Hand-over after the customer visit. They build four-arm survey aircraft of 30 kg take-off mass. For each arm they want a coaxial propulsion unit: two motors on one axis, each turning its own propeller, ready to fly. We would also list it for other aircraft builders. Plan on 500 units a year.

What they need from each unit:
- Thrust: 132 N continuous for no more than 2,550 W at 44 V, and 160 N for a few seconds.
- Supply: twelve lithium cells, 36 to 50.4 V. Each motor has its own feed, good for 30 A continuous and 50 A peak, on XT60 connectors. Commands come by CAN on four-pole M5 connectors.
- Mass: 1,550 g, arm tube included.
- Size: propeller circle within 800 mm; height within 175 mm, for their transport case.
- Arm: their carbon tube, 30 mm outside, 27 mm inside, 500 mm long. The airframe socket is 30 mm bore, grips the last 45 mm, and has M3 lock screws above and below, 39 mm from the tube's end. Everything at that end must pass through the socket. No wiring may show outside.
- Smoothness: they carry a laser scanner, so no cogging, and rotors balanced to G6.3 of ISO 21940.
- Handling: the aircraft pitches and rolls at up to 150 degrees a second.
- Weather: rain, and air up to 40 °C.
- Repair: a motor or its electronics must be exchangeable with hand tools and without soldering.

Money: works cost of about €900 a unit, with no more than €15,000 of tooling in total.

Our shop has lathes, machining centres, a sheet laser, presses, a welding bay, printers and an assembly bench with coil winding. Outside we can call on foundries, moulders of plastic and rubber, extruders, heat treaters, grinders, platers, composite makers, and suppliers of magnets and circuit boards.

**Design reasoning**

**What 132 N asks of two propellers**

The propeller sets everything else. At equal thrust, torque grows with diameter and shaft power falls with it. I take 28 inch (711 mm) at 3,700 rpm and 2.7 N m a motor: 2 × 2.7 × 387 rad/s = 2,090 W at the shafts. A 24 inch pair would need 2,090 × 28/24 = 2,440 W, and with copper loss it passes 2,550 W. A 30 inch pair fits the 800 mm circle, but needs 7% more torque and so 15% more copper heat.

An ideal disc of 711 mm needs about 1,540 W for 132 N, so the pair must reach 74% of ideal. That is demanding. At 4,300 rpm thrust rises with speed squared, to 178 N.

Two load cases follow:
- **Arm bending.** 178 N × 0.51 m = 91 N m where the airframe grips. The tube's section modulus is 912 mm³, which gives 100 MPa in the plain tube. The lock-screw holes, 6 mm inside the grip, are to be tested.
- **Fast tilting.** A 75 g propeller taken as a uniform bar has 0.0032 kg m². With two blades the gyroscopic moment peaks at 2 × 0.0032 × 450 × 2.6 = 7.5 N m. With the bell it is about 8 N m on each motor.

**Two like motors, back to back**

Both motors could stand on one side, one shaft inside the other. That makes two different motors, with large bearings round the inner shaft. I put one motor on top of a round pod and the same motor, turned over, underneath. One set of pieces is then made 1,000 times a year, which serves the cost aim.

The blades' middle planes lie 137 mm apart. The pod is 45 mm high, on the tube's axis, so thrust puts no twist into the arm.

The controllers could sit in the airframe, but then six phase leads carrying current at over 1 kHz would run down each arm. In the pod they need only two supply pairs and two signal leads, and the propeller wash cools them.

**Torque without teeth**

A toothed stator gives more torque for its mass, but it cogs. The scanner decides for a slotless outrunner: the iron is a plain ring, 1.5 mm deep, of 57 laminations, with the winding outside it. The price is 2.55 mm from iron to magnet, which takes strong magnets.

Eighty arcs, 3.5 mm thick, form 40 poles as a Halbach array, which drives its field inward. Plain radial magnets would need a steel ring behind them; at 1.5 mm thick it adds 75 g a rotor. The array allows an aluminium drum.

I expect 0.065 N m per ampere of peak phase current. 29 A rms is 41 A peak, so 41 × 0.065 = 2.7 N m. At 46 mΩ a phase, copper loss is 3 × 29² × 0.046 = 116 W cold and about 160 W at 120 °C. At an estimated 0.5 K/W that is 80 K above 40 °C air. The winding is litz, two conductors in parallel for each phase, potted in filled epoxy against rain and to carry heat into the aluminium carrier.

**Bearings that never run slack**

Two 6901 bearings sit with centres 18.3 mm apart. The 8 N m couple puts 8 / 0.0183 = 440 N on each, against a static rating of about 1.4 kN.

The upper rotor pulls on its bearings and the lower one pushes. Circlips therefore hold the outer bearing both ways, and the other floats on a 35 N wave spring. The spring goes under the floating bearing in the upper motor and on its other side in the lower one, so it always pushes the way of the thrust.

The propeller is screwed through the cap into the hub. Motor torque goes from drum to cap to propeller, and the shaft carries only thrust and tilting.

**Getting the bell on, and balanced**

The magnets pull the bell sideways into the winding as it goes on. A guide pin of 7.96 mm in the cap enters the shaft's 8 mm bore 0.5 mm before the magnets reach the resin. With the lead-ins, full guidance comes only 0.9 mm after that, so the first contact still needs a steady hand. Pin and bore must reach at least 1 mm deeper to cure that.

The pin's play allows 0.02 mm of offset. G6.3 at 4,300 rpm allows 6.3 / 450 = 0.014 mm. Each bell is balanced on its pin first, and is therefore trimmed again on its own bearings, with putty in the drum's five pockets, and marked to its hub.

**A pod that seals, cools and clamps**

Two 6061 shells meet in the tube's middle plane. Their side walls are 1.2 mm. At 500 pairs a year a die-casting tool would take most of the tooling money, so they are milled.

Each controller screws to its own shell. Its transistors sit behind an 18 × 39 mm pad of 5 W/m K, squeezed to 0.8 mm: 0.0008 / (5 × 0.0007) = 0.23 K/W.

A 1.2 mm cord in a 0.92 mm groove seals the seam. Silicone bushes seal the motor pins, sealing screws the feet, and a bung the tube.

The neck is slit, and a collar of two like halves closes it on the tube. Two M3 lock screws go through neck and tube into a bonded aluminium sleeve, which also backs the thin tube against the squeeze. The same sleeve at the root takes the airframe's lock screws.

**What is made and what is bought**

- Shells, collar and motor base are milled; the base's bearing bore and stator seat are turned in one chucking, so that they run true.
- Cap, hub and shaft are turned. The shaft is hardened and its seats ground.
- The drum's 100 grooves come from an extrusion die, which is cheap and saves milling them 1,000 times.
- Laminations are stamped.
- Bushes, bung and root cap are moulded in silicone in simple shut moulds.
- Propellers are bought in carbon, balanced, in both hands. Bearings, magnets, connectors and screws are bought too.

**Six leads through a 30 mm socket**

The sleeve's ring leaves an 18 mm bore. Four 4 mm supply leads and two 2.4 mm signal leads pass within 8.6 mm of its centre. At the root the XT60 plugs hang on leads of 30 and 60 mm and the two M5 plugs side by side on 95 mm, so the M5 plugs enter the socket first and the XT60s follow one by one. In the pod each lead has a loop of slack, so the halves can lie open beside each other to be plugged in.

**Assembly and repair**

Each motor is wound and potted on its base, gets its bearings and spindle, and is screwed to its shell from inside. The controller's pins reach through the bushes, and the motor's leads plug onto them. The arm goes into the lower shell, both controllers are plugged in, and the pod is closed. The bells follow, since the lower one covers the seam screws, and the propellers come last. To exchange a controller one takes off the propellers, bells, collar and lock screws and opens the pod; nothing is unsoldered.

**Check against the brief**

The model that follows still has the short, loose guide pin, open inlets and unsealed bearings. Their changes hold up release, and so do the transistors' rating and cooling, the costing, and the customer's answers on mass and on thrust at 36 V.

- **132 N continuous, 2,550 W:** to be tested. Shafts and copper take 2,410 W, which leaves 140 W for everything else. Air at 40 °C is 8% thinner and costs about 90 W more at the shafts, which leaves only 50 W. If the losses pass that, the propellers must grow to 30 inch, and the copper heat be worked out anew.
- **160 N for seconds:** to be tested; 178 N expected at 44 V.
- **36 to 50.4 V:** missed at the low end, to be tested above it. At 36 V, 160 N is out of reach, since speed and resistance need about 38 V; about 160 × (36 / 38)² = 144 N is left.
- **30 A and 50 A:** met by calculation at 44 V, with 29 A from the full 2,550 W and about 47 A at peak. Missed at 36 V: the same continuous power would take 35 A, so thrust must be cut back. Two feeds then give 2 × 30 × 36 = 2,160 W, which carries about 118 N, as power grows with thrust to the power 1.5. A question for the customer: are 118 N continuous and 144 N for seconds enough on a nearly empty battery?
- **1,550 g:** missed. I estimate about 1,800 g with the leads. Thick magnets and a long potted stator are the price of a toothless motor at this torque. I see no cheap way to save 250 g, so a question for the customer: may four units add 1 kg to the aircraft?
- **Size:** met, 711 mm across against 800, and about 158 mm over the blades against 175.
- **Arm, socket and connectors:** met; nothing at the root is wider than 30 mm, and no wire shows.
- **No cogging:** met by the toothless iron. **G6.3:** to be tested on each bell, and again with its propeller on.
- **150 degrees a second:** the bearings hold by calculation. The base's 1.2 mm floor and the pod's 1.6 mm under each foot are to be tested.
- **Rain:** to be tested. The motor's inlets have no mesh, so grit can enter; only the outlets are screened. The bearings are listed without seals. The inlets need a mesh, and the bearings must be the sealed 6901-2RS.
- **40 °C:** to be tested. The transistors may reach about 137 °C at rated torque, so the controller needs 125 °C-grade logic, which isn't specified yet, and cuts back when hot. But it only falls back to rated current, which brings no relief here, so it must be set to cut back further; the transistors' rating and their heat path to the shell have to be worked out before release.
- **Repair without soldering:** met. **With hand tools alone:** missed, since a refitted bell can shift within its pin's play, so its balance must be checked again. The guide pin needs a closer fit, so that this shift, the propeller's play on the cap and what the trim leaves keep the whole rotor within 0.014 mm; whether it still slides in by hand, cold and warm, is to be tried.
- **Cost and tooling:** not costed, so neither €900 a unit nor €15,000 of tooling is shown; suppliers' prices and shop hours must be added up first. Like motors, the extruded drum, milled shells and bought propellers serve these two limits.

design.py (build123d, millimetres) builds the pieces and their assembly, and ends with product, the parts list, where each made piece names the folder of its shop programs. Its other words: bodies: what moves as one, the first standing still; joins: how the copies of a body hold; joints: a tree, each at 0 in the pose drawn; cables: drawn only; order: each copy with the way it comes from, and how far; show: about six seconds of the product at work; stands: false if it is held, hung or bolted down; mounted: what a wall, door or bench holds; part_of: the larger machine; carries: the load of its use; yearly: how many are made in a year; spec: the ratings, loads, sizes and flows of such a product; drives: what moves each axis. Part 1 of 2:

FILE: design.py
"""Coaxial propulsion unit for one arm of a multirotor: two slotless outrunners, two controllers, two propellers."""
import functools
import math
from bisect import bisect

from build123d import *


# Heights ending in _Z count from the pod's seam, as in the upper half; the lower half is turned over about the tube.
SEAM_HEIGHT = 80.7
UPPER_BLADE_ANGLE, LOWER_BLADE_ANGLE = -48.5, -45.5

# Arm tube
TUBE_D = 30
TUBE_BORE = 27
SOCKET_X, TUBE_START, TUBE_LENGTH = 49, 52, 500  # the bung's flange lies between the socket's end and the tube
LOCK_X, LOCK_SEAT_Z, LOCK_SEAT_D, LOCK_HOLE = 91, 16.9, 6.2, 3.2
INSERT_D, INSERT_BORE, INSERT_RING_BORE, INSERT_RING_L, INSERT_EDGE = 26.9, 25.3, 18, 8, 0.5  # a sleeve in each end of the tube
KEY_D, KEY_W, KEY_L, KEY_PLAY, KEY_RELIEF = 29.8, 4, 2, 0.1, 0.3  # its two keys stop in notches of the tube
LOCK_DEPTH = LOCK_X - TUBE_START
INSERT_L = LOCK_DEPTH + INSERT_RING_L / 2

# Pod shells
POD_R, POD_RIM_Z = 48.5, 19.5
POD_TOP_R, POD_TOP_Z = 32.5, 22.5
NECK_R, NECK_END, NECK_BLEND, NECK_EDGE = 17.25, 95.5, 7, 0.8
SLIT, SLIT_START = 0.2, 56  # each shell's share of the clamping slit
LUG_CIRCLE_R, LUG_R, LUG_H, LUG_BLEND, LUG_ANGLE, LUGS = 51.2, 3, 5.5, 2.6, 45, 4
FLANGE_R, FLANGE_H, WALL_R, WALL_TOP_Z = 45.3, 3, 47.3, 16.8  # seam flange and the thin wall behind it
LEDGE_Z, FLOOR_R, FLOOR_Z, POCKET_CORNER = 17.8, 34, 20.3, 2.6  # stepped floor
THROAT_R, THROAT_BLEND = 14, 5  # cable way, whose step backs the bung
CORD_D, CORD_R, CORD_GROOVE_W, CORD_GROOVE_H = 1.2, 46.9, 1.5, 0.92  # seam seal
CORD_TURN_ANGLE, CORD_END = 26, (51.2, 15.1)  # it leaves its circle to end on the bung's flange
DOWEL_D, DOWEL_HOLE, DOWEL_L, DOWEL_Y, DOWEL_TAB_R = 2, 2.02, 6, 43.6, 2.4
LAND_X, LAND_L, LAND_W, LAND_CORNER = -5, 18, 39, 3  # cools the transistors and their drivers
BOARD_SCREW_R, BOARD_SCREW_ANGLES, BOARD_BOSS_R, BOARD_TAP = 30.5, (35, 125, 235, 325), 2.5, 4.7

# Clamp collar
COLLAR_X, COLLAR_W, COLLAR_R, COLLAR_GAP, EAR_Y, EAR_H, EAR_ROUND = 80.5, 8, 19.5, 0.3, 21.7, 5.5, 3.8
WING_W, WING_Y, WING_BLEND = 16, 18.1, 3.5  # each ear blends into the neck on both flanks

# Motor base
BASE_R, BASE_Z, BASE_TOP_Z = 48.5, 25.5, 32
FEET, FOOT_ANGLE, FOOT_CIRCLE_R, FOOT_D, FOOT_SEAT_D, FOOT_SINK = 3, 60, 19, 7.9, 8, 0.6
BASE_WALL, BASE_FLOOR_Z, FOOT_PAD_Z, FOOT_PAD_R = 0.7, 26.7, 30, 23.5
INLETS, INLET_R, INLET_W, INLET_SPAN = 6, 36.6, 6.4, 34
LEAD_R, PHASE_ANGLES, SENSOR_ANGLE = 29.3, (159, 180, 201), 222
BUSH_D, BUSH_HOLE, BUSH_BORE, BUSH_SQUEEZE = 6.4, 5, 3.3, 0.3  # the squeeze is at each face
CARRIER_R, CARRIER_BORE_R, CARRIER_TOP_Z, CARRIER_SHOULDER_R = 42.35, 41.4, 50, 42.75
SPOKE_W, SPOKE_ROOT_R, SPOKE_BLEND = 1.4, 14, 3.2
COLUMN_R, COLUMN_TOP_Z, LIP_D, LIP_Z = 13.8, 56, 21, 27

# Bearings 6901, circlips DIN 472 and wave spring
BEARING_BORE, BEARING_D, BEARING_W, INNER_RING_D, OUTER_RING_BORE = 12, 24, 6, 15.8, 16.4
WAVE_D, WAVE_BORE, WAVE_T, WAVE_H = 23.6, 19.6, 0.3, 1.4
CLIP_T, CLIP_GROOVE_D, CLIP_GROOVE_W, CLIP_LUG, CLIP_BACK, CLIP_HOLE, CLIP_GAP = 1.2, 25.2, 1.3, 4.4, 2.6, 2, 5.2
FLOATING_Z, FIXED_Z = LIP_Z + WAVE_H, 46.7
SPRING_SEAT_D, SPRING_SEAT_BORE, SPRING_SEAT_Z = 23.9, 20.5, FLOATING_Z + BEARING_W + WAVE_H
WAVE_ZS = (LIP_Z, FLOATING_Z + BEARING_W)  # each spring pushes the way of its rotor's thrust, so the fixed bearing never runs unloaded
CLIP_GROOVES_Z = (FIXED_Z - CLIP_T, FIXED_Z + BEARING_W - (CLIP_GROOVE_W - CLIP_T))
SPACER_D, SPACER_BORE, SPACER_L = 14.4, 12.1, FIXED_Z - FLOATING_Z - BEARING_W
SPRING_SEAT_L = FIXED_Z - CLIP_T - SPRING_SEAT_Z
RETAINER_D, RETAINER_T = 15.2, 2.9

# Stator and magnets
STACK_Z, STACK_L, LAMINATION_T, IRON_BORE_R, IRON_R, TAPE_T = 32.6, 20, 0.35, 42.4, 43.9, 0.1
STACK_TOP_Z, LAMINATIONS = STACK_Z + STACK_L, int(STACK_L / LAMINATION_T)
POLES, PHASES, LAPS = 40, 3, 2
POLE_PITCH, BELTS = 360 / POLES, 2 * PHASES  # two conductors in parallel for each phase
WIRE_D, WIRE_BEND, LAYER_GAP = 0.9, 1, 0.03
INNER_LAYER_R = IRON_R + TAPE_T + WIRE_D / 2
OUTER_LAYER_R = INNER_LAYER_R + WIRE_D + LAYER_GAP
LEG_L, NOSE_ANGLE, NOSE_FLARE, END_TURN_RISE = 20.6, 0.4, 1.2, 1.1  # the rise is in mm a degree
WINDING_ANGLE, PHASE_PITCH = 164, 24  # the phases start four thirds of a pole pair apart, which keeps their tails apart
TAIL_R, TAIL_Z, TAIL_BEND, SPLICE_R, SPLICE_Z, STAR_R, STAR_Z, STAR_D = 41.5, 58.8, 2.8, 36, 57.3, 38.7, 54.6, 2
RESIN_R, RESIN_TOP_Z, RESIN_EDGE, AIR_GAP, GLUE_GAP = 45.95, 59.6, 0.4, 0.5, 0.05
MAGNET_BORE_R = RESIN_R + AIR_GAP
POLE_SPAN, SIDE_SPAN, COMB_H = 4.4, 4.3, 1  # the pole magnets are longer than the side magnets, and stand in the cap's comb
SENSOR_R, SENSOR_SIZE = 42.7, (1.6, 4, 1.5)

# Ribbed drum
DRUM_R, DRUM_Z, DRUM_TOP_Z = 54, 32.5, 54.5
POSTS, POST_ANGLE, GROOVES, GROOVE_W, GROOVE_ROOT_R, LAND_ROUND = 5, 36, 20, 1.8, 51.2, 1.8
DRUM_BORE_R, DRUM_PILOT_R, DRUM_SHOULDER_Z, DRUM_TAP, PILOT_PLAY = 50, 49, STACK_TOP_Z + 0.1, 7, 0.015
TRIM_R, TRIM_D, TRIM_DEPTH = 52, 2.5, 7.5  # a pocket in each land takes balancing putty
TAB_CIRCLE_R, TAB_W, TAB_Z, TAB_TOP_Z, TAB_BLEND, TAB_PLAY = 51.8, 4.4, 50, 55.5, 1.6, 0.1

# Vented cap and its screen
CAP_R, CAP_TOP_Z, CAP_EDGE, SEAT_R, SEAT_Z = DRUM_PILOT_R - PILOT_PLAY, 64.5, 0.6, 16, 65.5
WINDOW_Z, WINDOW_TOP_Z, WINDOW_NEAR, WINDOW_FAR, WINDOW_CORNER, WINDOW_DEPTH = 54.7, 63, 1.3, 25.8, 2.6, 9.2
CAP_BORE_R, CEILING_Z, VANE_W, VANE_Z, VANE_END_R = 47.8, 63.4, 1.5, 60.5, 42.4
VANE_RING_BORE_R, VANE_RING_R = 16, 17.2
COMB_R, COMB_L, COMB_W, COMB_CORNER, COMB_Z = 48.4, 6.4, 3.85, 1.6, STACK_TOP_Z - COMB_H  # a slot for each pole
MAGNET_ROOM_R = DRUM_BORE_R + GLUE_GAP
PILOT_D, PILOT_TOP_Z = 10, 72.6
SCREEN_T, SCREEN_Z, SCREEN_GAP = 0.3, 53, 0.7
SCREEN_R = CAP_BORE_R - GLUE_GAP
MESH_HOLE, MESH_COLUMNS, MESH_ROWS, MESH_ROW_PITCH = 1.5, 135, 4, 1.95

# Shaft, hub and guide pin
HUB_R, HUB_Z, HUB_TOP_Z, SKIRT_BORE_R, SKIRT_Z, SLEEVE_R, SLEEVE_Z = 15.7, 57.5, 62.6, 14.4, 54.3, 7.6, FIXED_Z + BEARING_W
HUB_LEAD_IN, HUB_RECESS_D, HUB_DRAIN_D, HUB_DOWEL_HOLE, HUB_DOWEL_DEPTH = 0.4, 14.7, 1.5, 2.05, 3.5
HUB_DRAIN_Z = HUB_Z - HUB_DRAIN_D / 2 - 0.05
SHAFT_Z, SHAFT_TOP_Z, SHAFT_PRESS_D, SHAFT_FLANGE_D, SHAFT_FLANGE_Z = FLOATING_Z + 0.3, HUB_TOP_Z - 0.1, 12.02, 14.5, 60.7
GUIDE_BORE, GUIDE_D, GUIDE_PRESS_D, GUIDE_Z, GUIDE_TOP_Z, GUIDE_LEAD_IN = 8, 7.96, 8.02, 35, 71.1, 0.7

# Propellers
PROP_HUB_R, PROP_SCREW_R, PROP_SCREWS = 15.5, 11.5, 4
PROP_HUB_T, BLADE_ROOT_T = 6, 5.6
PROP_HOLE_ANGLE, PROP_SCREW_ANGLE = 45, -10  # the holes against the blade, and against a thin post of the cap
WASHER_R, WASHER_T = 16, 2.5
WASHER_RECESS_D, WASHER_RECESS_H = 10.1, 1.5
PROP_Z = SEAT_Z + PROP_HUB_T / 2
CAMBER, BLADE_EDGE = 0.05, 0.5
BLADE_ROWS = [  # radius; leading edge y, z; trailing edge y, z; thickness; share of aerofoil against flat hub
    (0, 17.5, 0, -17.5, 0, BLADE_ROOT_T, 0),
    (16, 15.5, 0, -16, 0, BLADE_ROOT_T, 0),
    (34, 13, 0, -14.5, 0, BLADE_ROOT_T, 0),
    (47, 13, 0.5, -17.5, -0.5, BLADE_ROOT_T, 0.15),
    (60, 14, 6, -23, -5.5, 5.2, 0.55),
    (73, 16, 8.5, -27, -11, 4.8, 0.9),
    (95, 19, 8, -29, -11.5, 4.4, 1),
    (120, 21.5, 6.5, -29.5, -11, 3.9, 1),
    (160, 23.5, 4, -30, -10.5, 3.3, 1),
    (200, 23, 1.5, -29, -10, 2.7, 1),
    (240, 20, -0.5, -27.5, -8.5, 2.3, 1),
    (280, 16, -2, -24, -7.5, 2, 1),
    (315, 10, -3.5, -20.5, -6.5, 1.8, 1),
    (340, 5, -4, -16.5, -6, 1.6, 1),
    (350, 1.5, -4.3, -13.5, -5.8, 1.3, 1),
    (355.5, -2.5, -4.6, -10, -5.4, 1, 1),
]
BLADE_STATIONS = [*range(0, 100, 8), *range(106, 150, 14), *range(166, 320, 19), 330, 340, 348, 355.5]
AEROFOIL = [(0, 0, 0), (0.01, 0.75, 0.1), (0.15, 1.45, 1), (0.4, 0.95, 1.5), (0.7, 0.55, 1.1), (0.97, 0.08, 0.1), (1, 0, 0)]  # poles: chord, thickness, camber
FLAT_HUB = [(0, 0, 0), (0.01, 1, 0), (0.1, 1, 0), (0.5, 1, 0), (0.9, 1, 0), (0.99, 1, 0), (1, 0, 0)]

# Controller, plugs and harness
BOARD_R, BOARD_T, BOARD_Z, PAD_T = 40, 1.6, 17, 1
PHASE_HOLE, SENSOR_HOLE, SENSOR_PITCH = 3, 0.9, 2
XT60_W, XT60_H, XT60_L, XT60_PITCH, XT60_WALL, XT60_DEPTH, XT60_PIN, XT60_LEG = 15.6, 8.2, 16, 7.2, 1, 7.8, 3.5, 2.7  # Amass XT60
PIN_D, PIN_L, PIN_COLLAR_D, PIN_COLLAR_H, PIN_TAIL, BULLET_D, BULLET_L, BULLET_DEPTH = 3.5, 17, 4.5, 1.5, 2.1, 5.6, 16, 7.5  # 3.5 mm bullet connectors
SUPPLY_X, SOCKET_L, PLUG_L, CUP_L, LOOP_R = 15, 16.4, 8, 5, 18.4  # behind its solder cups, the supply pair lies in a loop of slack
SUPPLY_Y = SOCKET_L + PLUG_L + CUP_L - LOOP_R  # the socket's live leg stands clear of the motor screw's head behind the board
GH_W, GH_T, GH_H, GH_PLUG_W, GH_PLUG_T, GH_PLUG_H, GH_DEPTH = 8.2, 4.2, 4.1, 6.2, 2.8, 5.7, 3.2  # JST GH, four poles
SIGNAL_X, SIGNAL_Y = 32.5, -12.6
SUPPLY_LEAD_D, SIGNAL_LEAD_D, PHASE_LEAD_D, SENSOR_LEAD_D = 4, 2.4, 3.5, 0.8
RUN_Z, RUN_SIGNAL_Y = 4.5, 7.4  # the supply pairs and the signal leads in the tube
BUNG_FLANGE_D, BUNG_FLANGE_T, BUNG_D, BUNG_L, BUNG_EDGE, BUNG_GRIP = 31, TUBE_START - SOCKET_X, 25.8, 8, 0.6, 0.3
ROOT_D, ROOT_X = 29.8, TUBE_START + TUBE_LENGTH + BUNG_FLANGE_T  # nothing at the root is wider than the tube, so the arm enters a 30 mm socket
ROOT_SUPPLY_REACH, ROOT_SIGNAL_REACH, ROOT_SIGNAL_Y = (30, 60), 95, 10.5  # the flying leads are staggered, and their plugs pass one after another
M5_D, M5_L, M5_BOOT_D, M5_BOOT_L, M5_NUT_D, M5_NUT_L, M5_MOUTH_D, M5_MOUTH_H = 5.8, 24, 3.6, 7, 6.5, 7, 3.7, 3  # M5 x 0.5 cable connector, IEC 61076-2-105

# ISO metric screws: clearance hole; head diameter, head height and key for each standard
CLEARANCE = {2: 2.2, 2.5: 2.7, 3: 3.4, 4: 4.5}
CAP_HEADS = {2: (3.8, 2, 1.5), 3: (5.5, 3, 2.5)}
LOW_HEAD_M3 = (5.5, 2, 2)
BUTTON_HEADS = {2.5: (4.7, 1.4, 1.5), 4: (7.6, 2.2, 2.5)}
COUNTERSUNK_HEADS = {3: (6.72, 1.86, 2), 4: (8.96, 2.48, 2.5)}
LEAD_IN, RING_EDGE = 0.3, 0.2

UP = (Align.CENTER, Align.CENTER, Align.MIN)


def polar(r, angle, z=0):
    return Vector(r * math.cos(math.radians(angle)), r * math.sin(math.radians(angle)), z)


def level(z):
    return Plane.XY.offset(z)


def half_section(*corners):
    """A face in XZ from (radius, height) corners, to revolve."""
    return Face(Wire.make_polygon([(r, 0, z) for r, z in corners]))


def ring_section(bore_r, r, z0, z1, edge=0):
    if not edge:
        return half_section((bore_r, z0), (r, z0), (r, z1), (bore_r, z1))
    return half_section((bore_r + edge, z0), (r - edge, z0), (r, z0 + edge), (r, z1 - edge), (r - edge, z1), (bore_r + edge, z1), (bore_r, z1 - edge), (bore_r, z0 + edge))


def on_circle(sketch, r):
    """The corners of a sketch that lie on a circle about its origin."""
    return [v for v in sketch.vertices() if abs(math.hypot(v.X, v.Y) - r) < 1e-3]


LUG_PLACES = [polar(LUG_CIRCLE_R, LUG_ANGLE + k * 360 / LUGS) for k in range(LUGS)]
FOOT_PLACES = [polar(FOOT_CIRCLE_R, FOOT_ANGLE + k * 360 / FEET) for k in range(FEET)]
LEAD_PLACES = [polar(LEAD_R, a) for a in (*PHASE_ANGLES, SENSOR_ANGLE)]
BOARD_SCREW_PLACES = [polar(BOARD_SCREW_R, a) for a in BOARD_SCREW_ANGLES]
DOWEL_PLACES = [Vector(0, DOWEL_Y), Vector(0, -DOWEL_Y)]
TAB_PLACES = [polar(TAB_CIRCLE_R, POST_ANGLE + k * 360 / POSTS) for k in range(POSTS)]
TRIM_PLACES = [polar(TRIM_R, POST_ANGLE + k * 360 / POSTS) for k in range(POSTS)]
POLE_ANGLES = [(k + 0.5) * POLE_PITCH for k in range(POLES)]
PROP_SCREW_PLACES = [polar(PROP_SCREW_R, PROP_SCREW_ANGLE + k * 360 / PROP_SCREWS) for k in range(PROP_SCREWS)]
HUB_SCREW_PLACES = [polar(PROP_SCREW_R, PROP_SCREW_ANGLE + 180 / PROP_SCREWS + k * 180) for k in range(2)]
HUB_DOWEL_PLACE = polar(PROP_SCREW_R, PROP_SCREW_ANGLE + 180 / PROP_SCREWS + 90)
PROP_HOLE_PLACES = [polar(PROP_SCREW_R, PROP_HOLE_ANGLE + k * 360 / PROP_SCREWS) for k in range(PROP_SCREWS)]
SENSOR_PAD_PLACES = [polar(LEAD_R + side * SENSOR_PITCH / 2, SENSOR_ANGLE) for side in (-1, 1)]
POD_SLOPE = (POD_TOP_Z - POD_RIM_Z) / (POD_R - POD_TOP_R)


# Pod

def lug_outline():
    with BuildSketch() as outline:
        Circle(POD_R)
        with PolarLocations(LUG_CIRCLE_R - LUG_R, LUGS, LUG_ANGLE):
            SlotCenterToCenter(2 * LUG_R, 2 * LUG_R)
        fillet([v for v in on_circle(outline, POD_R) if abs(v.Y) > 1], LUG_BLEND)
    return outline.sketch


def mouth_outline():
    """The opening in the seam flange, with a tab for each dowel."""
    with BuildSketch() as mouth:
        Circle(FLANGE_R)
        with PolarLocations(DOWEL_Y, 2, 90):
            Circle(DOWEL_TAB_R, mode=Mode.SUBTRACT)
        fillet([v for v in on_circle(mouth, FLANGE_R) if abs(v.Y) > 1], POCKET_CORNER)
    return mouth.sketch


def floor_outline():
    """The deep part of the floor, round the board's bosses and the cooling land."""
    with BuildSketch() as floor:
        Circle(FLOOR_R)
        for angle in BOARD_SCREW_ANGLES:
            with Locations(polar(BOARD_SCREW_R + BOARD_BOSS_R, angle)):
                SlotCenterToCenter(2 * BOARD_BOSS_R, 2 * BOARD_BOSS_R + 0.4, rotation=angle, mode=Mode.SUBTRACT)
        fillet([v for v in on_circle(floor, FLOOR_R) if abs(v.Y) > 1], POCKET_CORNER)
        with Locations((LAND_X, 0)):
            RectangleRounded(LAND_L, LAND_W, LAND_CORNER, mode=Mode.SUBTRACT)
    return floor.sketch


def socket_section():
    """Half of the tube's socket and of the throat behind it, in XY."""
    step = math.sqrt(THROAT_BLEND**2 - (THROAT_BLEND - TUBE_D / 2 + THROAT_R) ** 2)
    with BuildSketch() as section:
        with BuildLine():
            Polyline((SOCKET_X - step, THROAT_R), (BOARD_R, THROAT_R), (BOARD_R, 0), (NECK_END, 0), (NECK_END, TUBE_D / 2), (SOCKET_X, TUBE_D / 2))
            RadiusArc((SOCKET_X - step, THROAT_R), (SOCKET_X, TUBE_D / 2), THROAT_BLEND)
        make_face()
    return section.sketch


@functools.cache
def pod_skin():
    """Half of the pod, solid: the seam on z = 0, the neck along +x."""
    with BuildPart() as skin:
        Cylinder(POD_R, 4 * POD_TOP_Z, rotation=(0, 0, 180))
        with BuildSketch(Plane.YZ):
            Circle(NECK_R)
        extrude(amount=NECK_END)
        fillet(skin.edges().filter_by(GeomType.BSPLINE), NECK_BLEND)
        chamfer(skin.faces().sort_by(Axis.X)[-1].edges(), NECK_EDGE)
        reach = POD_R + NECK_BLEND
        roof = half_section((0, 0), (2 * NECK_END, 0), (2 * NECK_END, POD_RIM_Z), (reach, POD_RIM_Z - POD_SLOPE * NECK_BLEND), (POD_TOP_R, POD_TOP_Z), (0, POD_TOP_Z))
        revolve(roof.rotate(Axis.Z, 180), Axis.Z, mode=Mode.INTERSECT)
        extrude(lug_outline(), LUG_H)
    return skin.part


@functools.cache
def pod_shell():
    """What both shells share."""
    with BuildPart() as shell:
        add(pod_skin())
        # Room for the controller
        extrude(mouth_outline(), LEDGE_Z, mode=Mode.SUBTRACT)
        with BuildSketch(level(FLANGE_H)):
            Circle(WALL_R)
        extrude(amount=WALL_TOP_Z - FLANGE_H, mode=Mode.SUBTRACT)
        extrude(level(LEDGE_Z) * floor_outline(), FLOOR_Z - LEDGE_Z, mode=Mode.SUBTRACT)
        with BuildSketch(level(BOARD_Z)):
            with Locations(*BOARD_SCREW_PLACES):
                Circle(BOARD_BOSS_R)
        extrude(amount=LEDGE_Z - BOARD_Z)
        with Locations(level(BOARD_Z)), Locations(*BOARD_SCREW_PLACES):
            Cylinder(2 / 2, BOARD_TAP, align=UP, mode=Mode.SUBTRACT)  # M2
        # Slit socket for a 30 mm tube, with the lock screw's seat
        revolve(socket_section(), Axis.X, mode=Mode.SUBTRACT)
        with Locations((SLIT_START, 0, 0)):
            Box(NECK_END, 4 * NECK_R, 2 * SLIT, align=(Align.MIN, Align.CENTER, Align.CENTER), mode=Mode.SUBTRACT)
        with Locations((LOCK_X, 0, LOCK_SEAT_Z)):
            CounterBoreHole(LOCK_HOLE / 2, LOCK_SEAT_D / 2, 0, LOCK_SEAT_Z)
        # Seats for the motor's feet and lead bushes
        with Locations(level(POD_TOP_Z)):
            with Locations(*FOOT_PLACES):
                CounterBoreHole(CLEARANCE[4] / 2, FOOT_SEAT_D / 2, FOOT_SINK, POD_TOP_Z - BOARD_Z)
            with Locations(*LEAD_PLACES):
                Hole(BUSH_HOLE / 2, POD_TOP_Z - BOARD_Z)
        with Locations(*DOWEL_PLACES):
            Hole(DOWEL_HOLE / 2, FLANGE_H)
    return shell.part


def make_upper_shell():
    with BuildPart() as shell:
        add(pod_shell())
        with Locations(*LUG_PLACES):
            Hole(2.5 / 2, LUG_H)  # M2.5
    return shell.part


def cord_path():
    """Round the pod from one side of the socket to the other."""
    with BuildLine() as path:
        ring = CenterArc((0, 0), CORD_R, CORD_TURN_ANGLE, 360 - 2 * CORD_TURN_ANGLE)
        TangentArc(ring @ 0, CORD_END, tangent=-(ring % 0))
        TangentArc(ring @ 1, (CORD_END[0], -CORD_END[1]), tangent=ring % 1)
    return path.wire()


def make_lower_shell():
    with BuildPart() as shell:
        add(pod_shell())
        with Locations(*LUG_PLACES):
            Hole(CLEARANCE[2.5] / 2, LUG_H)
        with BuildSketch():
            SlotArc(cord_path(), CORD_GROOVE_W)
        extrude(amount=CORD_GROOVE_H, mode=Mode.SUBTRACT)
    return shell.part


def make_seam_cord():
    path = cord_path().translate((0, 0, CORD_GROOVE_H - CORD_D / 2))
    with BuildPart() as cord:
        with BuildSketch(Plane(path @ 0, z_dir=path % 0)):
            Circle(CORD_D / 2)
        sweep(path=path)
    return cord.part


def collar_section():
    with BuildSketch() as section:
        Circle(COLLAR_R)
        Rectangle(2 * EAR_Y + COLLAR_W, 2 * EAR_H)
        Circle(NECK_R, mode=Mode.SUBTRACT)
        with Locations((0, COLLAR_GAP)):
            Rectangle(4 * COLLAR_R, 2 * COLLAR_R, align=(Align.CENTER, Align.MIN), mode=Mode.INTERSECT)
    return section.sketch


def ear_outline():
    """Both ears from above, with the wings that blend them into the neck."""
    with BuildSketch() as ears:
        RectangleRounded(COLLAR_W, 2 * EAR_Y + COLLAR_W, EAR_ROUND)
        Rectangle(WING_W, 2 * WING_Y)
        fillet([v for v in ears.vertices() if abs(v.X) < WING_W / 2 - 1 and abs(v.Y) < EAR_Y], WING_BLEND)
    return ears.sketch


def make_collar_half():
    """One ear is tapped and one is clear, so that two like halves make the collar; its screws take 0.3 N m."""
    with BuildPart() as collar:
        extrude(level(COLLAR_GAP) * ear_outline(), EAR_H - COLLAR_GAP)
        with BuildSketch(Plane.YZ):
            Circle(COLLAR_R)
        extrude(amount=COLLAR_W / 2, both=True)
        extrude(Plane.YZ * collar_section(), WING_W / 2, both=True, mode=Mode.INTERSECT)
        with Locations((0, -EAR_Y, 0)):
            Hole(2.5 / 2, EAR_H)  # M2.5
        with Locations((0, EAR_Y, 0)):
            Hole(CLEARANCE[2.5] / 2, EAR_H)
    return collar.part


def make_arm_tube():
    with BuildPart() as tube:
        with BuildSketch(Plane.YZ):
            Circle(TUBE_D / 2)
            Circle(TUBE_BORE / 2, mode=Mode.SUBTRACT)
        extrude(amount=TUBE_LENGTH)
        with Locations((LOCK_DEPTH, 0, 0), (TUBE_LENGTH - LOCK_DEPTH, 0, 0)):
            Hole(LOCK_HOLE / 2, TUBE_D)
        with Locations((0, 0, 0), (TUBE_LENGTH, 0, 0)):
            Box(2 * KEY_L, 2 * TUBE_D, KEY_W + KEY_PLAY, mode=Mode.SUBTRACT)
    return tube.part


def insert_corners():
    """The sleeve's outside and its bore, each from the keys to the far end."""
    r, bore, ring, c, ring_z = INSERT_D / 2, INSERT_BORE / 2, INSERT_RING_BORE / 2, INSERT_EDGE, INSERT_L - INSERT_RING_L
    return ([(KEY_D / 2, 0), (KEY_D / 2, KEY_L), (r, KEY_L), (r, INSERT_L - c), (r - c, INSERT_L)],
            [(bore, 0), (bore, ring_z), (ring + c, ring_z), (ring, ring_z + c), (ring, INSERT_L - c), (ring + c, INSERT_L)])


def make_tube_insert():
    """Bears a clamp's squeeze, and takes two lock screws: the pod's at one end of the tube, the airframe's at the other."""
    outside, bore = insert_corners()
    with BuildPart() as insert:
        revolve(half_section(*outside, *reversed(bore)), Axis.Z)
        with GridLocations(0, KEY_W + KEY_D, 1, 2):
            Box(2 * KEY_D, KEY_D, KEY_L + KEY_RELIEF, align=UP, mode=Mode.SUBTRACT)
        with Locations(Plane.XZ), Locations((0, LOCK_DEPTH)):
            Hole(3 / 2, INSERT_D)  # M3
    return insert.part


# Stator

def bay_outline(inner_r=SPOKE_ROOT_R):
    """One bay between two spokes, about +x."""
    half = 180 / INLETS
    apex = SPOKE_W / 2 / math.sin(math.radians(half))
    with BuildSketch() as bay:
        Polygon((apex, 0), *((apex + p.X, p.Y) for p in (polar(2 * BASE_R, -half), polar(2 * BASE_R, half))), align=None)
        with Locations(Rot(0, 0, 180)):
            Circle(CARRIER_BORE_R, mode=Mode.INTERSECT)
            Circle(inner_r, mode=Mode.SUBTRACT)
        fillet(bay.vertices(), SPOKE_BLEND)
    return bay.sketch


def inlet_outline():
    """One air inlet, about +x."""
    with BuildSketch() as inlet:
        SlotArc(Edge.make_circle(INLET_R, start_angle=-INLET_SPAN / 2, end_angle=INLET_SPAN / 2), INLET_W)
    return inlet.sketch


def make_motor_base():
    c, seat = LEAD_IN, BEARING_D / 2
    with BuildPart() as base:
        revolve(half_section(
            (LIP_D / 2, LIP_Z), (seat, LIP_Z), (seat, COLUMN_TOP_Z - c), (seat + c, COLUMN_TOP_Z), (COLUMN_R - c, COLUMN_TOP_Z),  # seat for 6901 bearings
            (COLUMN_R, COLUMN_TOP_Z - c), (COLUMN_R, CARRIER_TOP_Z),
            (CARRIER_R - c, CARRIER_TOP_Z), (CARRIER_R, CARRIER_TOP_Z - c), (CARRIER_R, STACK_Z), (CARRIER_SHOULDER_R, STACK_Z),
            (CARRIER_SHOULDER_R, BASE_FLOOR_Z), (BASE_R - BASE_WALL, BASE_FLOOR_Z), (BASE_R - BASE_WALL, BASE_TOP_Z), (BASE_R, BASE_TOP_Z),
            (BASE_R, BASE_Z + c), (BASE_R - c, BASE_Z), (LIP_D / 2, BASE_Z)), Axis.Z)
        for z in CLIP_GROOVES_Z:
            revolve(ring_section(seat - 1, CLIP_GROOVE_D / 2, z, z + CLIP_GROOVE_W), Axis.Z, mode=Mode.SUBTRACT)
        # Six bays leave the spokes; every second one keeps a pad over its foot
        for k in range(INLETS):
            bay = Rot(0, 0, FOOT_ANGLE + k * 360 / INLETS)
            extrude(level(FOOT_PAD_Z) * (bay * bay_outline()), CARRIER_TOP_Z - FOOT_PAD_Z, mode=Mode.SUBTRACT)
            extrude(level(BASE_FLOOR_Z) * (bay * bay_outline(SPOKE_ROOT_R if k % 2 else FOOT_PAD_R)), FOOT_PAD_Z - BASE_FLOOR_Z, mode=Mode.SUBTRACT)
        with BuildSketch(level(BASE_Z)):
            with PolarLocations(0, INLETS):
                add(inlet_outline())
            with Locations(*LEAD_PLACES):
                Circle(BUSH_HOLE / 2)
        extrude(amount=BASE_FLOOR_Z - BASE_Z, mode=Mode.SUBTRACT)
        with Locations(level(POD_TOP_Z - FOOT_SINK)), Locations(*FOOT_PLACES):
            Cylinder(FOOT_D / 2, BASE_Z - POD_TOP_Z + FOOT_SINK, align=UP)
            Hole(4 / 2, FOOT_PAD_Z - POD_TOP_Z + FOOT_SINK)  # M4
    return base.part


def make_lamination():
    with BuildPart() as lamination:
        with BuildSketch():
            Circle(IRON_R)
            Circle(IRON_BORE_R, mode=Mode.SUBTRACT)
        extrude(amount=LAMINATION_T)
    return lamination.part


def make_insulation():
    with BuildPart() as tape:
        revolve(ring_section(IRON_R, IRON_R + TAPE_T, 0, STACK_L), Axis.Z)
    return tape.part


def winding_corners():
    """One conductor: it waves twice round the iron, down in the inner layer and up in the outer, and both tails turn inward.
    The end turns flare to give their noses room: inward at the top, where the magnets pass, and outward in the gutter."""
    lane = 2 * POLE_PITCH / (BELTS * LAPS)
    run, leg, tail_z = (POLE_PITCH - NOSE_ANGLE) / 2, LEG_L / 2, TAIL_Z - STACK_Z - STACK_L / 2
    layers, tail = (INNER_LAYER_R, OUTER_LAYER_R), (tail_z - leg) / END_TURN_RISE
    corners, angle = [polar(TAIL_R, -tail, tail_z), polar(INNER_LAYER_R - NOSE_FLARE * tail / run, -tail, tail_z)], 0
    for k in range(POLES * LAPS):
        way, here = (1 if k % 2 else -1), layers[k % 2]
        corners += [polar(here, angle, -way * leg), polar(here, angle, way * leg)]
        if k < POLES * LAPS - 1:
            reach = run + (lane / 2 if k % POLES == POLES - 1 else 0)  # each lap ends in a longer turn, into the next lane
            crest, flared = way * (leg + END_TURN_RISE * reach), layers[1 - k % 2] - way * NOSE_FLARE * reach / run
            corners += [polar(here, angle + reach, crest), polar(flared, angle + reach + NOSE_ANGLE, crest)]
            angle += 2 * reach + NOSE_ANGLE
    return corners + [polar(OUTER_LAYER_R, angle + tail, tail_z), polar(TAIL_R, angle + tail, tail_z)]


def rounded_path(corners, radius):
    edges, at = [], corners[0]
    for before, corner, after in zip(corners, corners[1:], corners[2:]):
        arrive, leave = (corner - before).normalized(), (after - corner).normalized()
        back = radius * math.tan(math.radians(arrive.get_angle(leave)) / 2)
        edges += [Edge.make_line(at, corner - arrive * back), Edge.make_tangent_arc(corner - arrive * back, arrive, corner + leave * back)]
        at = corner + leave * back
    return Wire([*edges, Edge.make_line(at, corners[-1])])


def make_phase_winding():
    """Litz wire, laid up with the five other conductors on a pin mandrel; the glass cord that ties their noses is left undrawn"""
    corners = winding_corners()
    with BuildPart() as winding:
        with BuildSketch(Plane(corners[0], z_dir=corners[1] - corners[0])):
            Circle(WIRE_D / 2)
        sweep(path=rounded_path(corners, WIRE_BEND))
    return winding.part


def make_stator_resin():
    """Cast under vacuum in a sleeve that the bearing bore centres. It fills the gutter and the whole winding, which it keys and cools;
    only what lies outside the wires is drawn"""
    wires, rim, floor, roof = OUTER_LAYER_R + WIRE_D / 2, BASE_R - BASE_WALL, BASE_FLOOR_Z + 0.3, TAIL_Z + WIRE_D / 2
    with BuildPart() as resin:
        revolve(half_section(
            (CARRIER_SHOULDER_R, BASE_FLOOR_Z), (rim, BASE_FLOOR_Z), (rim, BASE_TOP_Z), (RESIN_R + RESIN_EDGE, BASE_TOP_Z), (RESIN_R, STACK_Z),
            (RESIN_R, RESIN_TOP_Z - RESIN_EDGE), (RESIN_R - RESIN_EDGE, RESIN_TOP_Z), (TAIL_R, RESIN_TOP_Z), (TAIL_R, roof), (wires - RESIN_EDGE, roof), (wires, roof - RESIN_EDGE),
            (wires, STACK_Z), (wires + NOSE_FLARE, floor + WIRE_D), (wires + NOSE_FLARE, floor),
            (IRON_R, floor), (IRON_R, STACK_Z), (CARRIER_SHOULDER_R, STACK_Z)), Axis.Z)
    return resin.part


def make_thermistor():
    with BuildPart() as bead:
        Box(*SENSOR_SIZE, align=UP)
        fillet(bead.edges().filter_by(Axis.Z), 0.6)
    return bead.part


def bush_corners():
    bore, spigot, body = BUSH_BORE / 2, BUSH_HOLE / 2, BUSH_D / 2
    low, under, over, high = FLOOR_Z - POD_TOP_Z, -BUSH_SQUEEZE, BASE_Z - POD_TOP_Z + BUSH_SQUEEZE, BASE_FLOOR_Z - POD_TOP_Z
    return [(bore, low), (spigot, low), (spigot, under), (body, under), (body, over), (spigot, over), (spigot, high), (bore, high)]


def make_lead_bush():
    """A grommet, drawn free; squeezed by a sixth between motor and pod, it seals on both and closes on its pin."""
    with BuildPart() as bush:
        revolve(half_section(*bush_corners()), Axis.Z)
    return bush.part


# Bearings

def make_bearing_inner():
    with BuildPart() as ring:
        revolve(ring_section(BEARING_BORE / 2, INNER_RING_D / 2, 0, BEARING_W, LEAD_IN), Axis.Z)
    return ring.part


def make_bearing_outer():
    with BuildPart() as ring:
        revolve(ring_section(OUTER_RING_BORE / 2, BEARING_D / 2, 0, BEARING_W, LEAD_IN), Axis.Z)
    return ring.part


def make_wave_spring():
    """Drawn at its working height; it is 2.5 mm high when free."""
    wave = (WAVE_H - WAVE_T) / 2
    rims = [Edge.make_spline([polar(d / 2, a, wave + wave * math.cos(math.radians(3 * a))) for a in range(0, 360, 10)], periodic=True) for d in (WAVE_BORE, WAVE_D)]
    with BuildPart() as spring:
        extrude(Face.make_surface_from_curves(*rims), amount=WAVE_T, dir=(0, 0, 1))
    return spring.part


def make_circlip():
    outer = CLIP_GROOVE_D / 2
    reach, across = outer - CLIP_LUG + CLIP_HOLE, CLIP_GAP / 2 + CLIP_HOLE
    turn = math.asin(across / reach)
    with BuildPart() as ring:
        with BuildSketch() as flat:
            Circle(outer + CLIP_BACK)
            with Locations((0, -0.2 * CLIP_BACK)):
                Circle(outer - 0.8 * CLIP_BACK, mode=Mode.SUBTRACT)
            with Locations(Rot(0, 0, math.degrees(turn))), Locations((-CLIP_GAP / 4, -outer)):
                Rectangle(2 * CLIP_HOLE + CLIP_GAP / 2, 2 * CLIP_LUG)
            mirror(about=Plane.YZ)
            Circle(outer, mode=Mode.INTERSECT)
            Rectangle(CLIP_GAP, 2 * outer, align=(Align.CENTER, Align.MAX), mode=Mode.SUBTRACT)
            fillet(flat.vertices(), 0.2 * CLIP_BACK)
            with Locations(*[(side * across, -reach * math.cos(turn)) for side in (-1, 1)]):
                Circle(CLIP_HOLE / 2, mode=Mode.SUBTRACT)
        extrude(amount=CLIP_T)
    return ring.part


def make_bearing_spacer():
    with BuildPart() as spacer:
        revolve(ring_section(SPACER_BORE / 2, SPACER_D / 2, 0, SPACER_L, RING_EDGE), Axis.Z)
    return spacer.part


def make_spring_seat():
    with BuildPart() as seat:
        revolve(ring_section(SPRING_SEAT_BORE / 2, SPRING_SEAT_D / 2, 0, SPRING_SEAT_L, RING_EDGE), Axis.Z)
    return seat.part


def make_retainer():
    with BuildPart() as retainer:
        Cylinder(RETAINER_D / 2, RETAINER_T, align=UP)
        chamfer(retainer.edges().filter_by(GeomType.CIRCLE), LEAD_IN)
        with Locations((0, 0, RETAINER_T)):
            CounterSinkHole(CLEARANCE[4] / 2, COUNTERSUNK_HEADS[4][0] / 2, counter_sink_angle=90)
    return retainer.part


# Rotor

def shaft_corners():
    """The outside, from the retainer's end up to the flange's top."""
    c, journal, press, flange = LEAD_IN, BEARING_BORE / 2, SHAFT_PRESS_D / 2, SHAFT_FLANGE_D / 2
    return [(journal - c, SHAFT_Z), (journal, SHAFT_Z + c), (journal, SLEEVE_Z), (press, SLEEVE_Z + 0.5), (press, SHAFT_FLANGE_Z), (flange, SHAFT_FLANGE_Z),
            (flange, SHAFT_TOP_Z - c), (flange - c, SHAFT_TOP_Z)]


def make_shaft():
    """Its bore takes the bell's guide pin."""
    bore, point = GUIDE_BORE / 2, (GUIDE_BORE - 4) / 2 / math.tan(math.radians(59))
    with BuildPart() as shaft:
        revolve(half_section((4 / 2, SHAFT_Z), *shaft_corners(), (bore + GUIDE_LEAD_IN, SHAFT_TOP_Z), (bore, SHAFT_TOP_Z - GUIDE_LEAD_IN),
                             (bore, GUIDE_Z), (4 / 2, GUIDE_Z - point)), Axis.Z)  # M4
    return shaft.part


def guide_corners():
    """The outside, from the tip up to the end that is pressed into the cap."""
    c, stem, press = GUIDE_LEAD_IN, GUIDE_D / 2, GUIDE_PRESS_D / 2
    return [(stem - c, GUIDE_Z), (stem, GUIDE_Z + c), (stem, HUB_TOP_Z), (press, HUB_TOP_Z + 0.5), (press, GUIDE_TOP_Z - c), (press - c, GUIDE_TOP_Z)]


def make_guide_pin():
    """Enters the shaft before the magnets reach the winding, holds the bell against their side pull, and centres it for good."""
    with BuildPart() as pin:
        revolve(half_section((0, GUIDE_Z), *guide_corners(), (0, GUIDE_TOP_Z)), Axis.Z)
    return pin.part


def hub_bore_corners():
    """From the top: the recess for the shaft's flange, and the bore's lead-in."""
    bore, recess = BEARING_BORE / 2, HUB_RECESS_D / 2
    return [(recess, HUB_TOP_Z), (recess, SHAFT_FLANGE_Z), (bore + HUB_LEAD_IN, SHAFT_FLANGE_Z), (bore, SHAFT_FLANGE_Z - HUB_LEAD_IN)]


def make_rotor_hub():
    """Pressed lightly on the shaft and clamped by the retainer; its skirt keeps rain off the bearing, and drains when it hangs upside down."""
    with BuildPart() as hub:
        revolve(half_section((BEARING_BORE / 2, SLEEVE_Z), (SLEEVE_R, SLEEVE_Z), (SLEEVE_R, HUB_Z), (SKIRT_BORE_R, HUB_Z), (SKIRT_BORE_R, SKIRT_Z), (HUB_R, SKIRT_Z),
                             (HUB_R, HUB_TOP_Z - LEAD_IN), (HUB_R - LEAD_IN, HUB_TOP_Z), *hub_bore_corners()), Axis.Z)
        with Locations(level(HUB_TOP_Z)):
            with Locations(*PROP_SCREW_PLACES, *HUB_SCREW_PLACES):
                Hole(3 / 2, HUB_TOP_Z - HUB_Z)  # M3
            with Locations(HUB_DOWEL_PLACE):
                Hole(HUB_DOWEL_HOLE / 2, HUB_DOWEL_DEPTH)
        with Locations(Plane.YZ.offset(HUB_R), Plane.YZ.offset(-HUB_R)), Locations((0, HUB_DRAIN_Z)):
            Hole(HUB_DRAIN_D / 2, 2 * (HUB_R - SKIRT_BORE_R))
    return hub.part


def drum_section():
    """The extruded outline: five groups of grooves, with a round screw land between the groups."""
    pitch, depth = 360 / POSTS / (GROOVES + 1), DRUM_R - GROOVE_ROOT_R
    with BuildSketch() as section:
        with Locations(Rot(0, 0, POST_ANGLE + pitch)):
            Circle(DRUM_R)
        for k in range(POSTS):
            with PolarLocations(DRUM_R, GROOVES, POST_ANGLE + k * 360 / POSTS + pitch, GROOVES * pitch):
                SlotOverall(2 * depth, GROOVE_W, mode=Mode.SUBTRACT)
        fillet([v for v in on_circle(section, DRUM_R) if any((Vector(v) - p).length < TAB_W * 0.8 for p in TAB_PLACES)], LAND_ROUND)
    return section.sketch


def tab_outline(play=0):
    """The cap's pilot with its five screw tabs; with play, their room in the drum."""
    r = DRUM_PILOT_R if play else CAP_R
    length = 2 * TAB_W if play else TAB_W
    with BuildSketch() as outline:
        with Locations(Rot(0, 0, POST_ANGLE)):
            Circle(r)
        with PolarLocations(TAB_CIRCLE_R - TAB_W + length / 2, POSTS, POST_ANGLE):
            SlotCenterToCenter(length, TAB_W + 2 * play)
        fillet(on_circle(outline, r), TAB_BLEND + play)
    return outline.sketch


def make_drum():
    with BuildPart() as drum:
        extrude(level(DRUM_Z) * drum_section(), DRUM_TOP_Z - DRUM_Z)
        revolve(half_section((0, DRUM_Z), (DRUM_BORE_R + LEAD_IN, DRUM_Z), (DRUM_BORE_R, DRUM_Z + LEAD_IN), (DRUM_BORE_R, DRUM_SHOULDER_Z), (DRUM_PILOT_R, DRUM_SHOULDER_Z),
                             (DRUM_PILOT_R, DRUM_TOP_Z - LEAD_IN), (DRUM_PILOT_R + LEAD_IN, DRUM_TOP_Z), (0, DRUM_TOP_Z)), Axis.Z, mode=Mode.SUBTRACT)
        extrude(level(TAB_Z) * tab_outline(TAB_PLAY), DRUM_TOP_Z - TAB_Z, mode=Mode.SUBTRACT)
        with Locations(level(TAB_Z)), Locations(*TAB_PLACES):
            Hole(2 / 2, DRUM_TAP)  # M2
        with Locations(level(DRUM_Z)), Locations(*TRIM_PLACES):
            Hole(TRIM_D / 2, TRIM_DEPTH)
    return drum.part


def arc_magnet(span, length):
    """A magnet of the Halbach array, about +x. The field turns a quarter from each to the next, which drives it inward: the drum needs no iron."""
    with BuildPart() as magnet:
        revolve(ring_section(MAGNET_BORE_R, DRUM_BORE_R - GLUE_GAP, -length / 2, length / 2).rotate(Axis.Z, -span / 2), Axis.Z, span)
    return magnet.part


def make_magnet():
    return arc_magnet(POLE_SPAN, STACK_L)


def make_south_magnet():
    return arc_magnet(POLE_SPAN, STACK_L)


def make_side_magnet():
    return arc_magnet(SIDE_SPAN, STACK_L - COMB_H)


def vane_outline():
    """A ring round the hub, and ten vanes that stiffen the cap and throw the cooling air out."""
    with BuildSketch() as vanes:
        Circle(VANE_RING_R)
        with PolarLocations(VANE_END_R / 2, 2 * POSTS):
            SlotOverall(VANE_END_R, VANE_W)
        fillet(on_circle(vanes, VANE_RING_R), POCKET_CORNER)
        Circle(VANE_RING_BORE_R, mode=Mode.SUBTRACT)
    return vanes.sketch


def window_pair():
    """The two windows beside a thin post, across it and up."""
    with BuildSketch() as pair:
        with Locations(*[(side * (WINDOW_NEAR + WINDOW_FAR) / 2, (WINDOW_Z + WINDOW_TOP_Z) / 2) for side in (-1, 1)]):
            RectangleRounded(WINDOW_FAR - WINDOW_NEAR, WINDOW_TOP_Z - WINDOW_Z, WINDOW_CORNER)
    return pair.sketch


def comb_slot():
    """The slot in the cap's skirt that sets one pole magnet, about +x."""
    with BuildSketch() as slot:
        with Locations((COMB_R, 0)):
            RectangleRounded(COMB_L, COMB_W, COMB_CORNER)
    return slot.sketch


def cap_corners():
    """The top, from the propeller's pilot out to the rim."""
    pilot = PILOT_D / 2 - 0.02
    return [(pilot - LEAD_IN, PILOT_TOP_Z), (pilot, PILOT_TOP_Z - LEAD_IN), (pilot, SEAT_Z), (SEAT_R, SEAT_Z), (SEAT_R + SEAT_Z - CAP_TOP_Z, CAP_TOP_Z),
            (CAP_R - CAP_EDGE, CAP_TOP_Z), (CAP_R, CAP_TOP_Z - CAP_EDGE)]


def make_rotor_cap():
    with BuildPart() as cap:
        extrude(level(TAB_Z) * tab_outline(), TAB_TOP_Z - TAB_Z)
        revolve(half_section((0, PILOT_TOP_Z), *cap_corners(), (CAP_R, TAB_TOP_Z), (0, TAB_TOP_Z)), Axis.Z)
        # Room for the magnets and the stator, the hub's seat, and the guide pin's bore
        revolve(half_section((0, TAB_Z), (MAGNET_ROOM_R, TAB_Z), (MAGNET_ROOM_R, COMB_Z), (CAP_BORE_R, COMB_Z), (CAP_BORE_R, CEILING_Z), (VANE_RING_BORE_R, CEILING_Z),
                             (VANE_RING_BORE_R, HUB_TOP_Z), (GUIDE_BORE / 2 + LEAD_IN, HUB_TOP_Z), (GUIDE_BORE / 2, HUB_TOP_Z + LEAD_IN), (GUIDE_BORE / 2, GUIDE_TOP_Z), (0, GUIDE_TOP_Z)),
                Axis.Z, mode=Mode.SUBTRACT)
        extrude(level(VANE_Z) * vane_outline(), CEILING_Z - VANE_Z)
        with BuildSketch(level(TAB_Z)):
            with PolarLocations(0, POLES, POLE_ANGLES[0]):
                add(comb_slot())
        extrude(amount=STACK_TOP_Z - TAB_Z, mode=Mode.SUBTRACT)
        for k in range(POSTS):
            extrude(Rot(0, 0, k * 360 / POSTS) * (Plane.YZ.offset(CAP_R - WINDOW_DEPTH) * window_pair()), WINDOW_DEPTH + 1, mode=Mode.SUBTRACT)
        with Locations(level(TAB_Z)), Locations(*TAB_PLACES):
            Hole(CLEARANCE[2] / 2, TAB_TOP_Z - TAB_Z)
        with Locations(level(SEAT_Z)):
            with Locations(*PROP_SCREW_PLACES):
                Hole(CLEARANCE[3] / 2, SEAT_Z - HUB_TOP_Z)
            with Locations(HUB_DOWEL_PLACE):
                Hole(CLEARANCE[DOWEL_D] / 2, SEAT_Z - HUB_TOP_Z)
            with Locations(*HUB_SCREW_PLACES):
                CounterSinkHole(CLEARANCE[3] / 2, COUNTERSUNK_HEADS[3][0] / 2, SEAT_Z - HUB_TOP_Z, 90)
    return cap.part


def mesh_holes():
    """Angle from the seam and height of each hole of the screen."""
    step, middle = 360 / MESH_COLUMNS, (WINDOW_Z + WINDOW_TOP_Z) / 2 - SCREEN_Z
    return [((column + 1 + row % 2 / 2) * step, middle + (row - (MESH_ROWS - 1) / 2) * MESH_ROW_PITCH) for row in range(MESH_ROWS) for column in range(MESH_COLUMNS - 2)]


def make_vent_screen():
    with BuildPart() as screen:
        revolve(ring_section(SCREEN_R - SCREEN_T, SCREEN_R, 0, CEILING_Z - SCREEN_Z), Axis.Z, 360 - SCREEN_GAP)
        with Locations(*[Plane(polar(SCREEN_R, angle, z), z_dir=polar(1, angle)) for angle, z in mesh_holes()]):
            Cylinder(MESH_HOLE / 2, 4 * SCREEN_T, mode=Mode.SUBTRACT)
    return screen.part


# Propellers

def blade_row(radius):
    """The blade's sizes at a radius, on curves through the rows that never overshoot them."""
    rates = [[(v - u) / (b[0] - a[0]) for u, v in zip(a, b)] for a, b in zip(BLADE_ROWS, BLADE_ROWS[1:])]
    slopes = [[1] + [0] * 6, *([2 * p * q / (p + q) if p * q > 0 else 0 for p, q in zip(a, b)] for a, b in zip(rates, rates[1:])), rates[-1]]
    k = min(bisect([row[0] for row in BLADE_ROWS], radius), len(rates)) - 1
    h = BLADE_ROWS[k + 1][0] - BLADE_ROWS[k][0]
    t = (radius - BLADE_ROWS[k][0]) / h
    return [(1 + 2 * t) * (1 - t) ** 2 * a + t * (1 - t) ** 2 * h * p + t * t * (3 - 2 * t) * b + t * t * (t - 1) * h * q
            for a, b, p, q in zip(BLADE_ROWS[k], BLADE_ROWS[k + 1], slopes[k], slopes[k + 1])]

def blade_poles(x, side):
    """Poles of the top (side 1), camber line (0) or underside (-1) at x, from +y to -y; the propeller turns anticlockwise."""
    _, lead_y, lead_z, trail_y, trail_z, thick, share = blade_row(abs(x))
    poles, blade = [], -1 if x < 0 else 1
    for foil, flat in zip(AEROFOIL, FLAT_HUB):
        u, full, arch = (share * a + (1 - share) * b for a, b in zip(foil, flat))
        z = lead_z + (trail_z - lead_z) * u + CAMBER * (lead_y - trail_y) * arch + side * (BLADE_EDGE + (thick - BLADE_EDGE) * full) / 2
        poles.append(Vector(x, blade * (lead_y + (trail_y - lead_y) * u), z))
    return poles[::blade]


BLADE_XS = [-x for x in BLADE_STATIONS[:0:-1]] + BLADE_STATIONS


@functools.cache
def propeller_blank():
    sections = []
    for x in BLADE_XS:
        top, under = blade_poles(x, 1), blade_poles(x, -1)[::-1]
        sections.append(Wire([Edge.make_bezier(*top), Edge.make_line(top[-1], under[0]), Edge.make_bezier(*under), Edge.make_line(under[-1], top[0])]))
    with BuildPart() as blank:
        add(Solid.make_loft(sections))
        Cylinder(PROP_HUB_R, PROP_HUB_T)
    return blank.part


def make_upper_propeller():
    with BuildPart() as propeller:
        add(propeller_blank())
        Hole(PILOT_D / 2, PROP_HUB_T)
        chamfer([e for e in propeller.edges().filter_by(GeomType.CIRCLE) if e.radius < PROP_SCREW_R], LEAD_IN)
        with Locations(*PROP_HOLE_PLACES):
            Hole(CLEARANCE[3] / 2, PROP_HUB_T)
    return propeller.part


def make_lower_propeller():
    with BuildPart() as propeller:
        add(mirror(make_upper_propeller(), Plane.XZ, mode=Mode.PRIVATE))
    return propeller.part


def make_propeller_washer():
    """Its recess centres it on the cap's pilot."""
    with BuildPart() as washer:
        Cylinder(WASHER_R, WASHER_T, align=UP)
        Hole(WASHER_RECESS_D / 2, WASHER_RECESS_H)
        chamfer([e for e in washer.edges().filter_by(GeomType.CIRCLE) if abs(e.center().Z - WASHER_RECESS_H) > 0.1], LEAD_IN)
        with Locations(*PROP_SCREW_PLACES):
            Hole(CLEARANCE[3] / 2, WASHER_T)
    return washer.part


# Controller and harness

def on_board(place):
    """Where a place of the shell lies on the board, whose parts face the seam."""
    return Vector(place.X, -place.Y)


def make_controller():
    with BuildPart() as board:
        with BuildSketch():
            Circle(BOARD_R)
            for places, d in ((BOARD_SCREW_PLACES, CLEARANCE[2]), (LEAD_PLACES[:PHASES], PHASE_HOLE), (SENSOR_PAD_PLACES, SENSOR_HOLE)):
                with Locations(*map(on_board, places)):
                    Circle(d / 2, mode=Mode.SUBTRACT)
            with Locations((SUPPLY_X, SUPPLY_Y)), GridLocations(XT60_PITCH, 0, 2, 1):
                Circle(XT60_LEG / 2, mode=Mode.SUBTRACT)
        extrude(amount=BOARD_T)
    return board.part


def make_thermal_pad():
    """Insulating gap filler: ceramic-filled silicone of 5 W/m K."""
    with BuildPart() as pad:
        with BuildSketch():
            RectangleRounded(LAND_L, LAND_W, LAND_CORNER)
        extrude(amount=PAD_T)
    return pad.part


def xt60_outline(inset=0):
    """The XT60's keyed outline: two corners are cut off, on the side of its minus pole."""
    with BuildSketch() as outline:
        Rectangle(XT60_W - 2 * inset, XT60_H - 2 * inset)
        chamfer(outline.vertices().group_by(Axis.X)[-1], 2.4 - 0.6 * inset)
    return outline.sketch


def xt60_male(length):
    """The shroud with its two pins: the mouth on z = 0, the back toward -z."""
    with BuildPart() as male:
        extrude(xt60_outline(), -length)
        extrude(xt60_outline(XT60_WALL), -XT60_DEPTH, mode=Mode.SUBTRACT)
        with BuildSketch(level(-XT60_DEPTH)):
            with GridLocations(XT60_PITCH, 0, 2, 1):
                Circle(XT60_PIN / 2)
        extrude(amount=XT60_DEPTH - 1)
    return male.part


def make_root_plug():
    return xt60_male(XT60_L)


def make_supply_socket():
    with BuildPart() as socket:
        add(xt60_male(SOCKET_L + XT60_LEG / 2 + 0.5))
        with BuildSketch(Plane.XZ):
            with Locations((XT60_PITCH / 2, -SOCKET_L), (-XT60_PITCH / 2, -SOCKET_L)):
                Circle(XT60_LEG / 2 - 0.05)
        extrude(amount=XT60_H / 2 + BOARD_T + 1)
    return socket.part


def make_supply_plug():
    with BuildPart() as plug:
        extrude(xt60_outline(), PLUG_L)
        extrude(xt60_outline(XT60_WALL), 0.2 - XT60_DEPTH)
        with BuildSketch():
            with GridLocations(XT60_PITCH, 0, 2, 1):
                Circle(XT60_PIN / 2)
        extrude(amount=-XT60_DEPTH, mode=Mode.SUBTRACT)
    return plug.part


def make_signal_socket():
    with BuildPart() as socket:
        Box(GH_T, GH_W, GH_H, align=UP)
        with Locations((0, 0, GH_H - GH_DEPTH)):
            Box(GH_PLUG_T, GH_PLUG_W, GH_DEPTH, align=UP, mode=Mode.SUBTRACT)
    return socket.part


def make_signal_plug():
    with BuildPart() as plug:
        Box(GH_PLUG_T, GH_PLUG_W, GH_PLUG_H, align=UP)
    return plug.part


def motor_pin(legs, leg_d):
    """Stands on the board's back, and reaches through a bush into the motor."""
    with BuildPart() as pin:
        Cylinder(PIN_D / 2, PIN_L, align=UP)
        chamfer(pin.edges().sort_by(Axis.Z)[-1], 2 * LEAD_IN)
        Cylinder(PIN_COLLAR_D / 2, PIN_COLLAR_H, align=UP)
        with BuildSketch():
            with GridLocations(SENSOR_PITCH, 0, legs, 1):
                Circle(leg_d / 2)
        extrude(amount=-PIN_TAIL)
    return pin.part


def make_phase_pin():
    return motor_pin(1, PHASE_HOLE - 0.1)


def make_sensor_pin():
    return motor_pin(2, SENSOR_HOLE - 0.1)


def motor_plug():
    with BuildPart() as plug:
        Cylinder(BULLET_D / 2, BULLET_L, align=UP)
        chamfer(plug.edges().sort_by(Axis.Z)[-1], 2 * LEAD_IN)
        Hole(PIN_D / 2, BULLET_DEPTH)
    return plug.part


def make_phase_plug():
    return motor_plug()


def make_sensor_plug():
    return motor_plug()


def make_root_socket():
    """From the lead's end: boot, grip and coupling nut."""
    nut_z = M5_L - M5_NUT_L
    with BuildPart() as socket:
        revolve(half_section((0, 0), (M5_BOOT_D / 2, 0), (M5_D / 2, M5_BOOT_L), (M5_D / 2, nut_z), (M5_NUT_D / 2, nut_z), (M5_NUT_D / 2, M5_L), (0, M5_L)), Axis.Z)
        with Locations((0, 0, M5_L)):
            Hole(M5_MOUTH_D / 2, M5_MOUTH_H)
    return socket.part


def tube_stopper(flange_d):
    """Shuts an end of the tube: it is pressed into the sleeve up to its flange, and grips each of the six leads."""
    with BuildPart() as stopper:
        Cylinder(BUNG_D / 2, BUNG_L, align=UP)
        chamfer(stopper.edges().sort_by(Axis.Z)[-1], BUNG_EDGE)
        Cylinder(flange_d / 2, BUNG_FLANGE_T, align=UP)
        with GridLocations(XT60_PITCH, 2 * RUN_Z, 2, 2):
            Hole((SUPPLY_LEAD_D - BUNG_GRIP) / 2, BUNG_L)
        with GridLocations(2 * RUN_SIGNAL_Y, 0, 2, 1):
            Hole((SIGNAL_LEAD_D - BUNG_GRIP) / 2, BUNG_L)
    return stopper.part


def make_bung():
    """The shells squeeze its flange, which seals the pod."""
    return tube_stopper(BUNG_FLANGE_D)


def make_root_cap():
    return tube_stopper(ROOT_D)
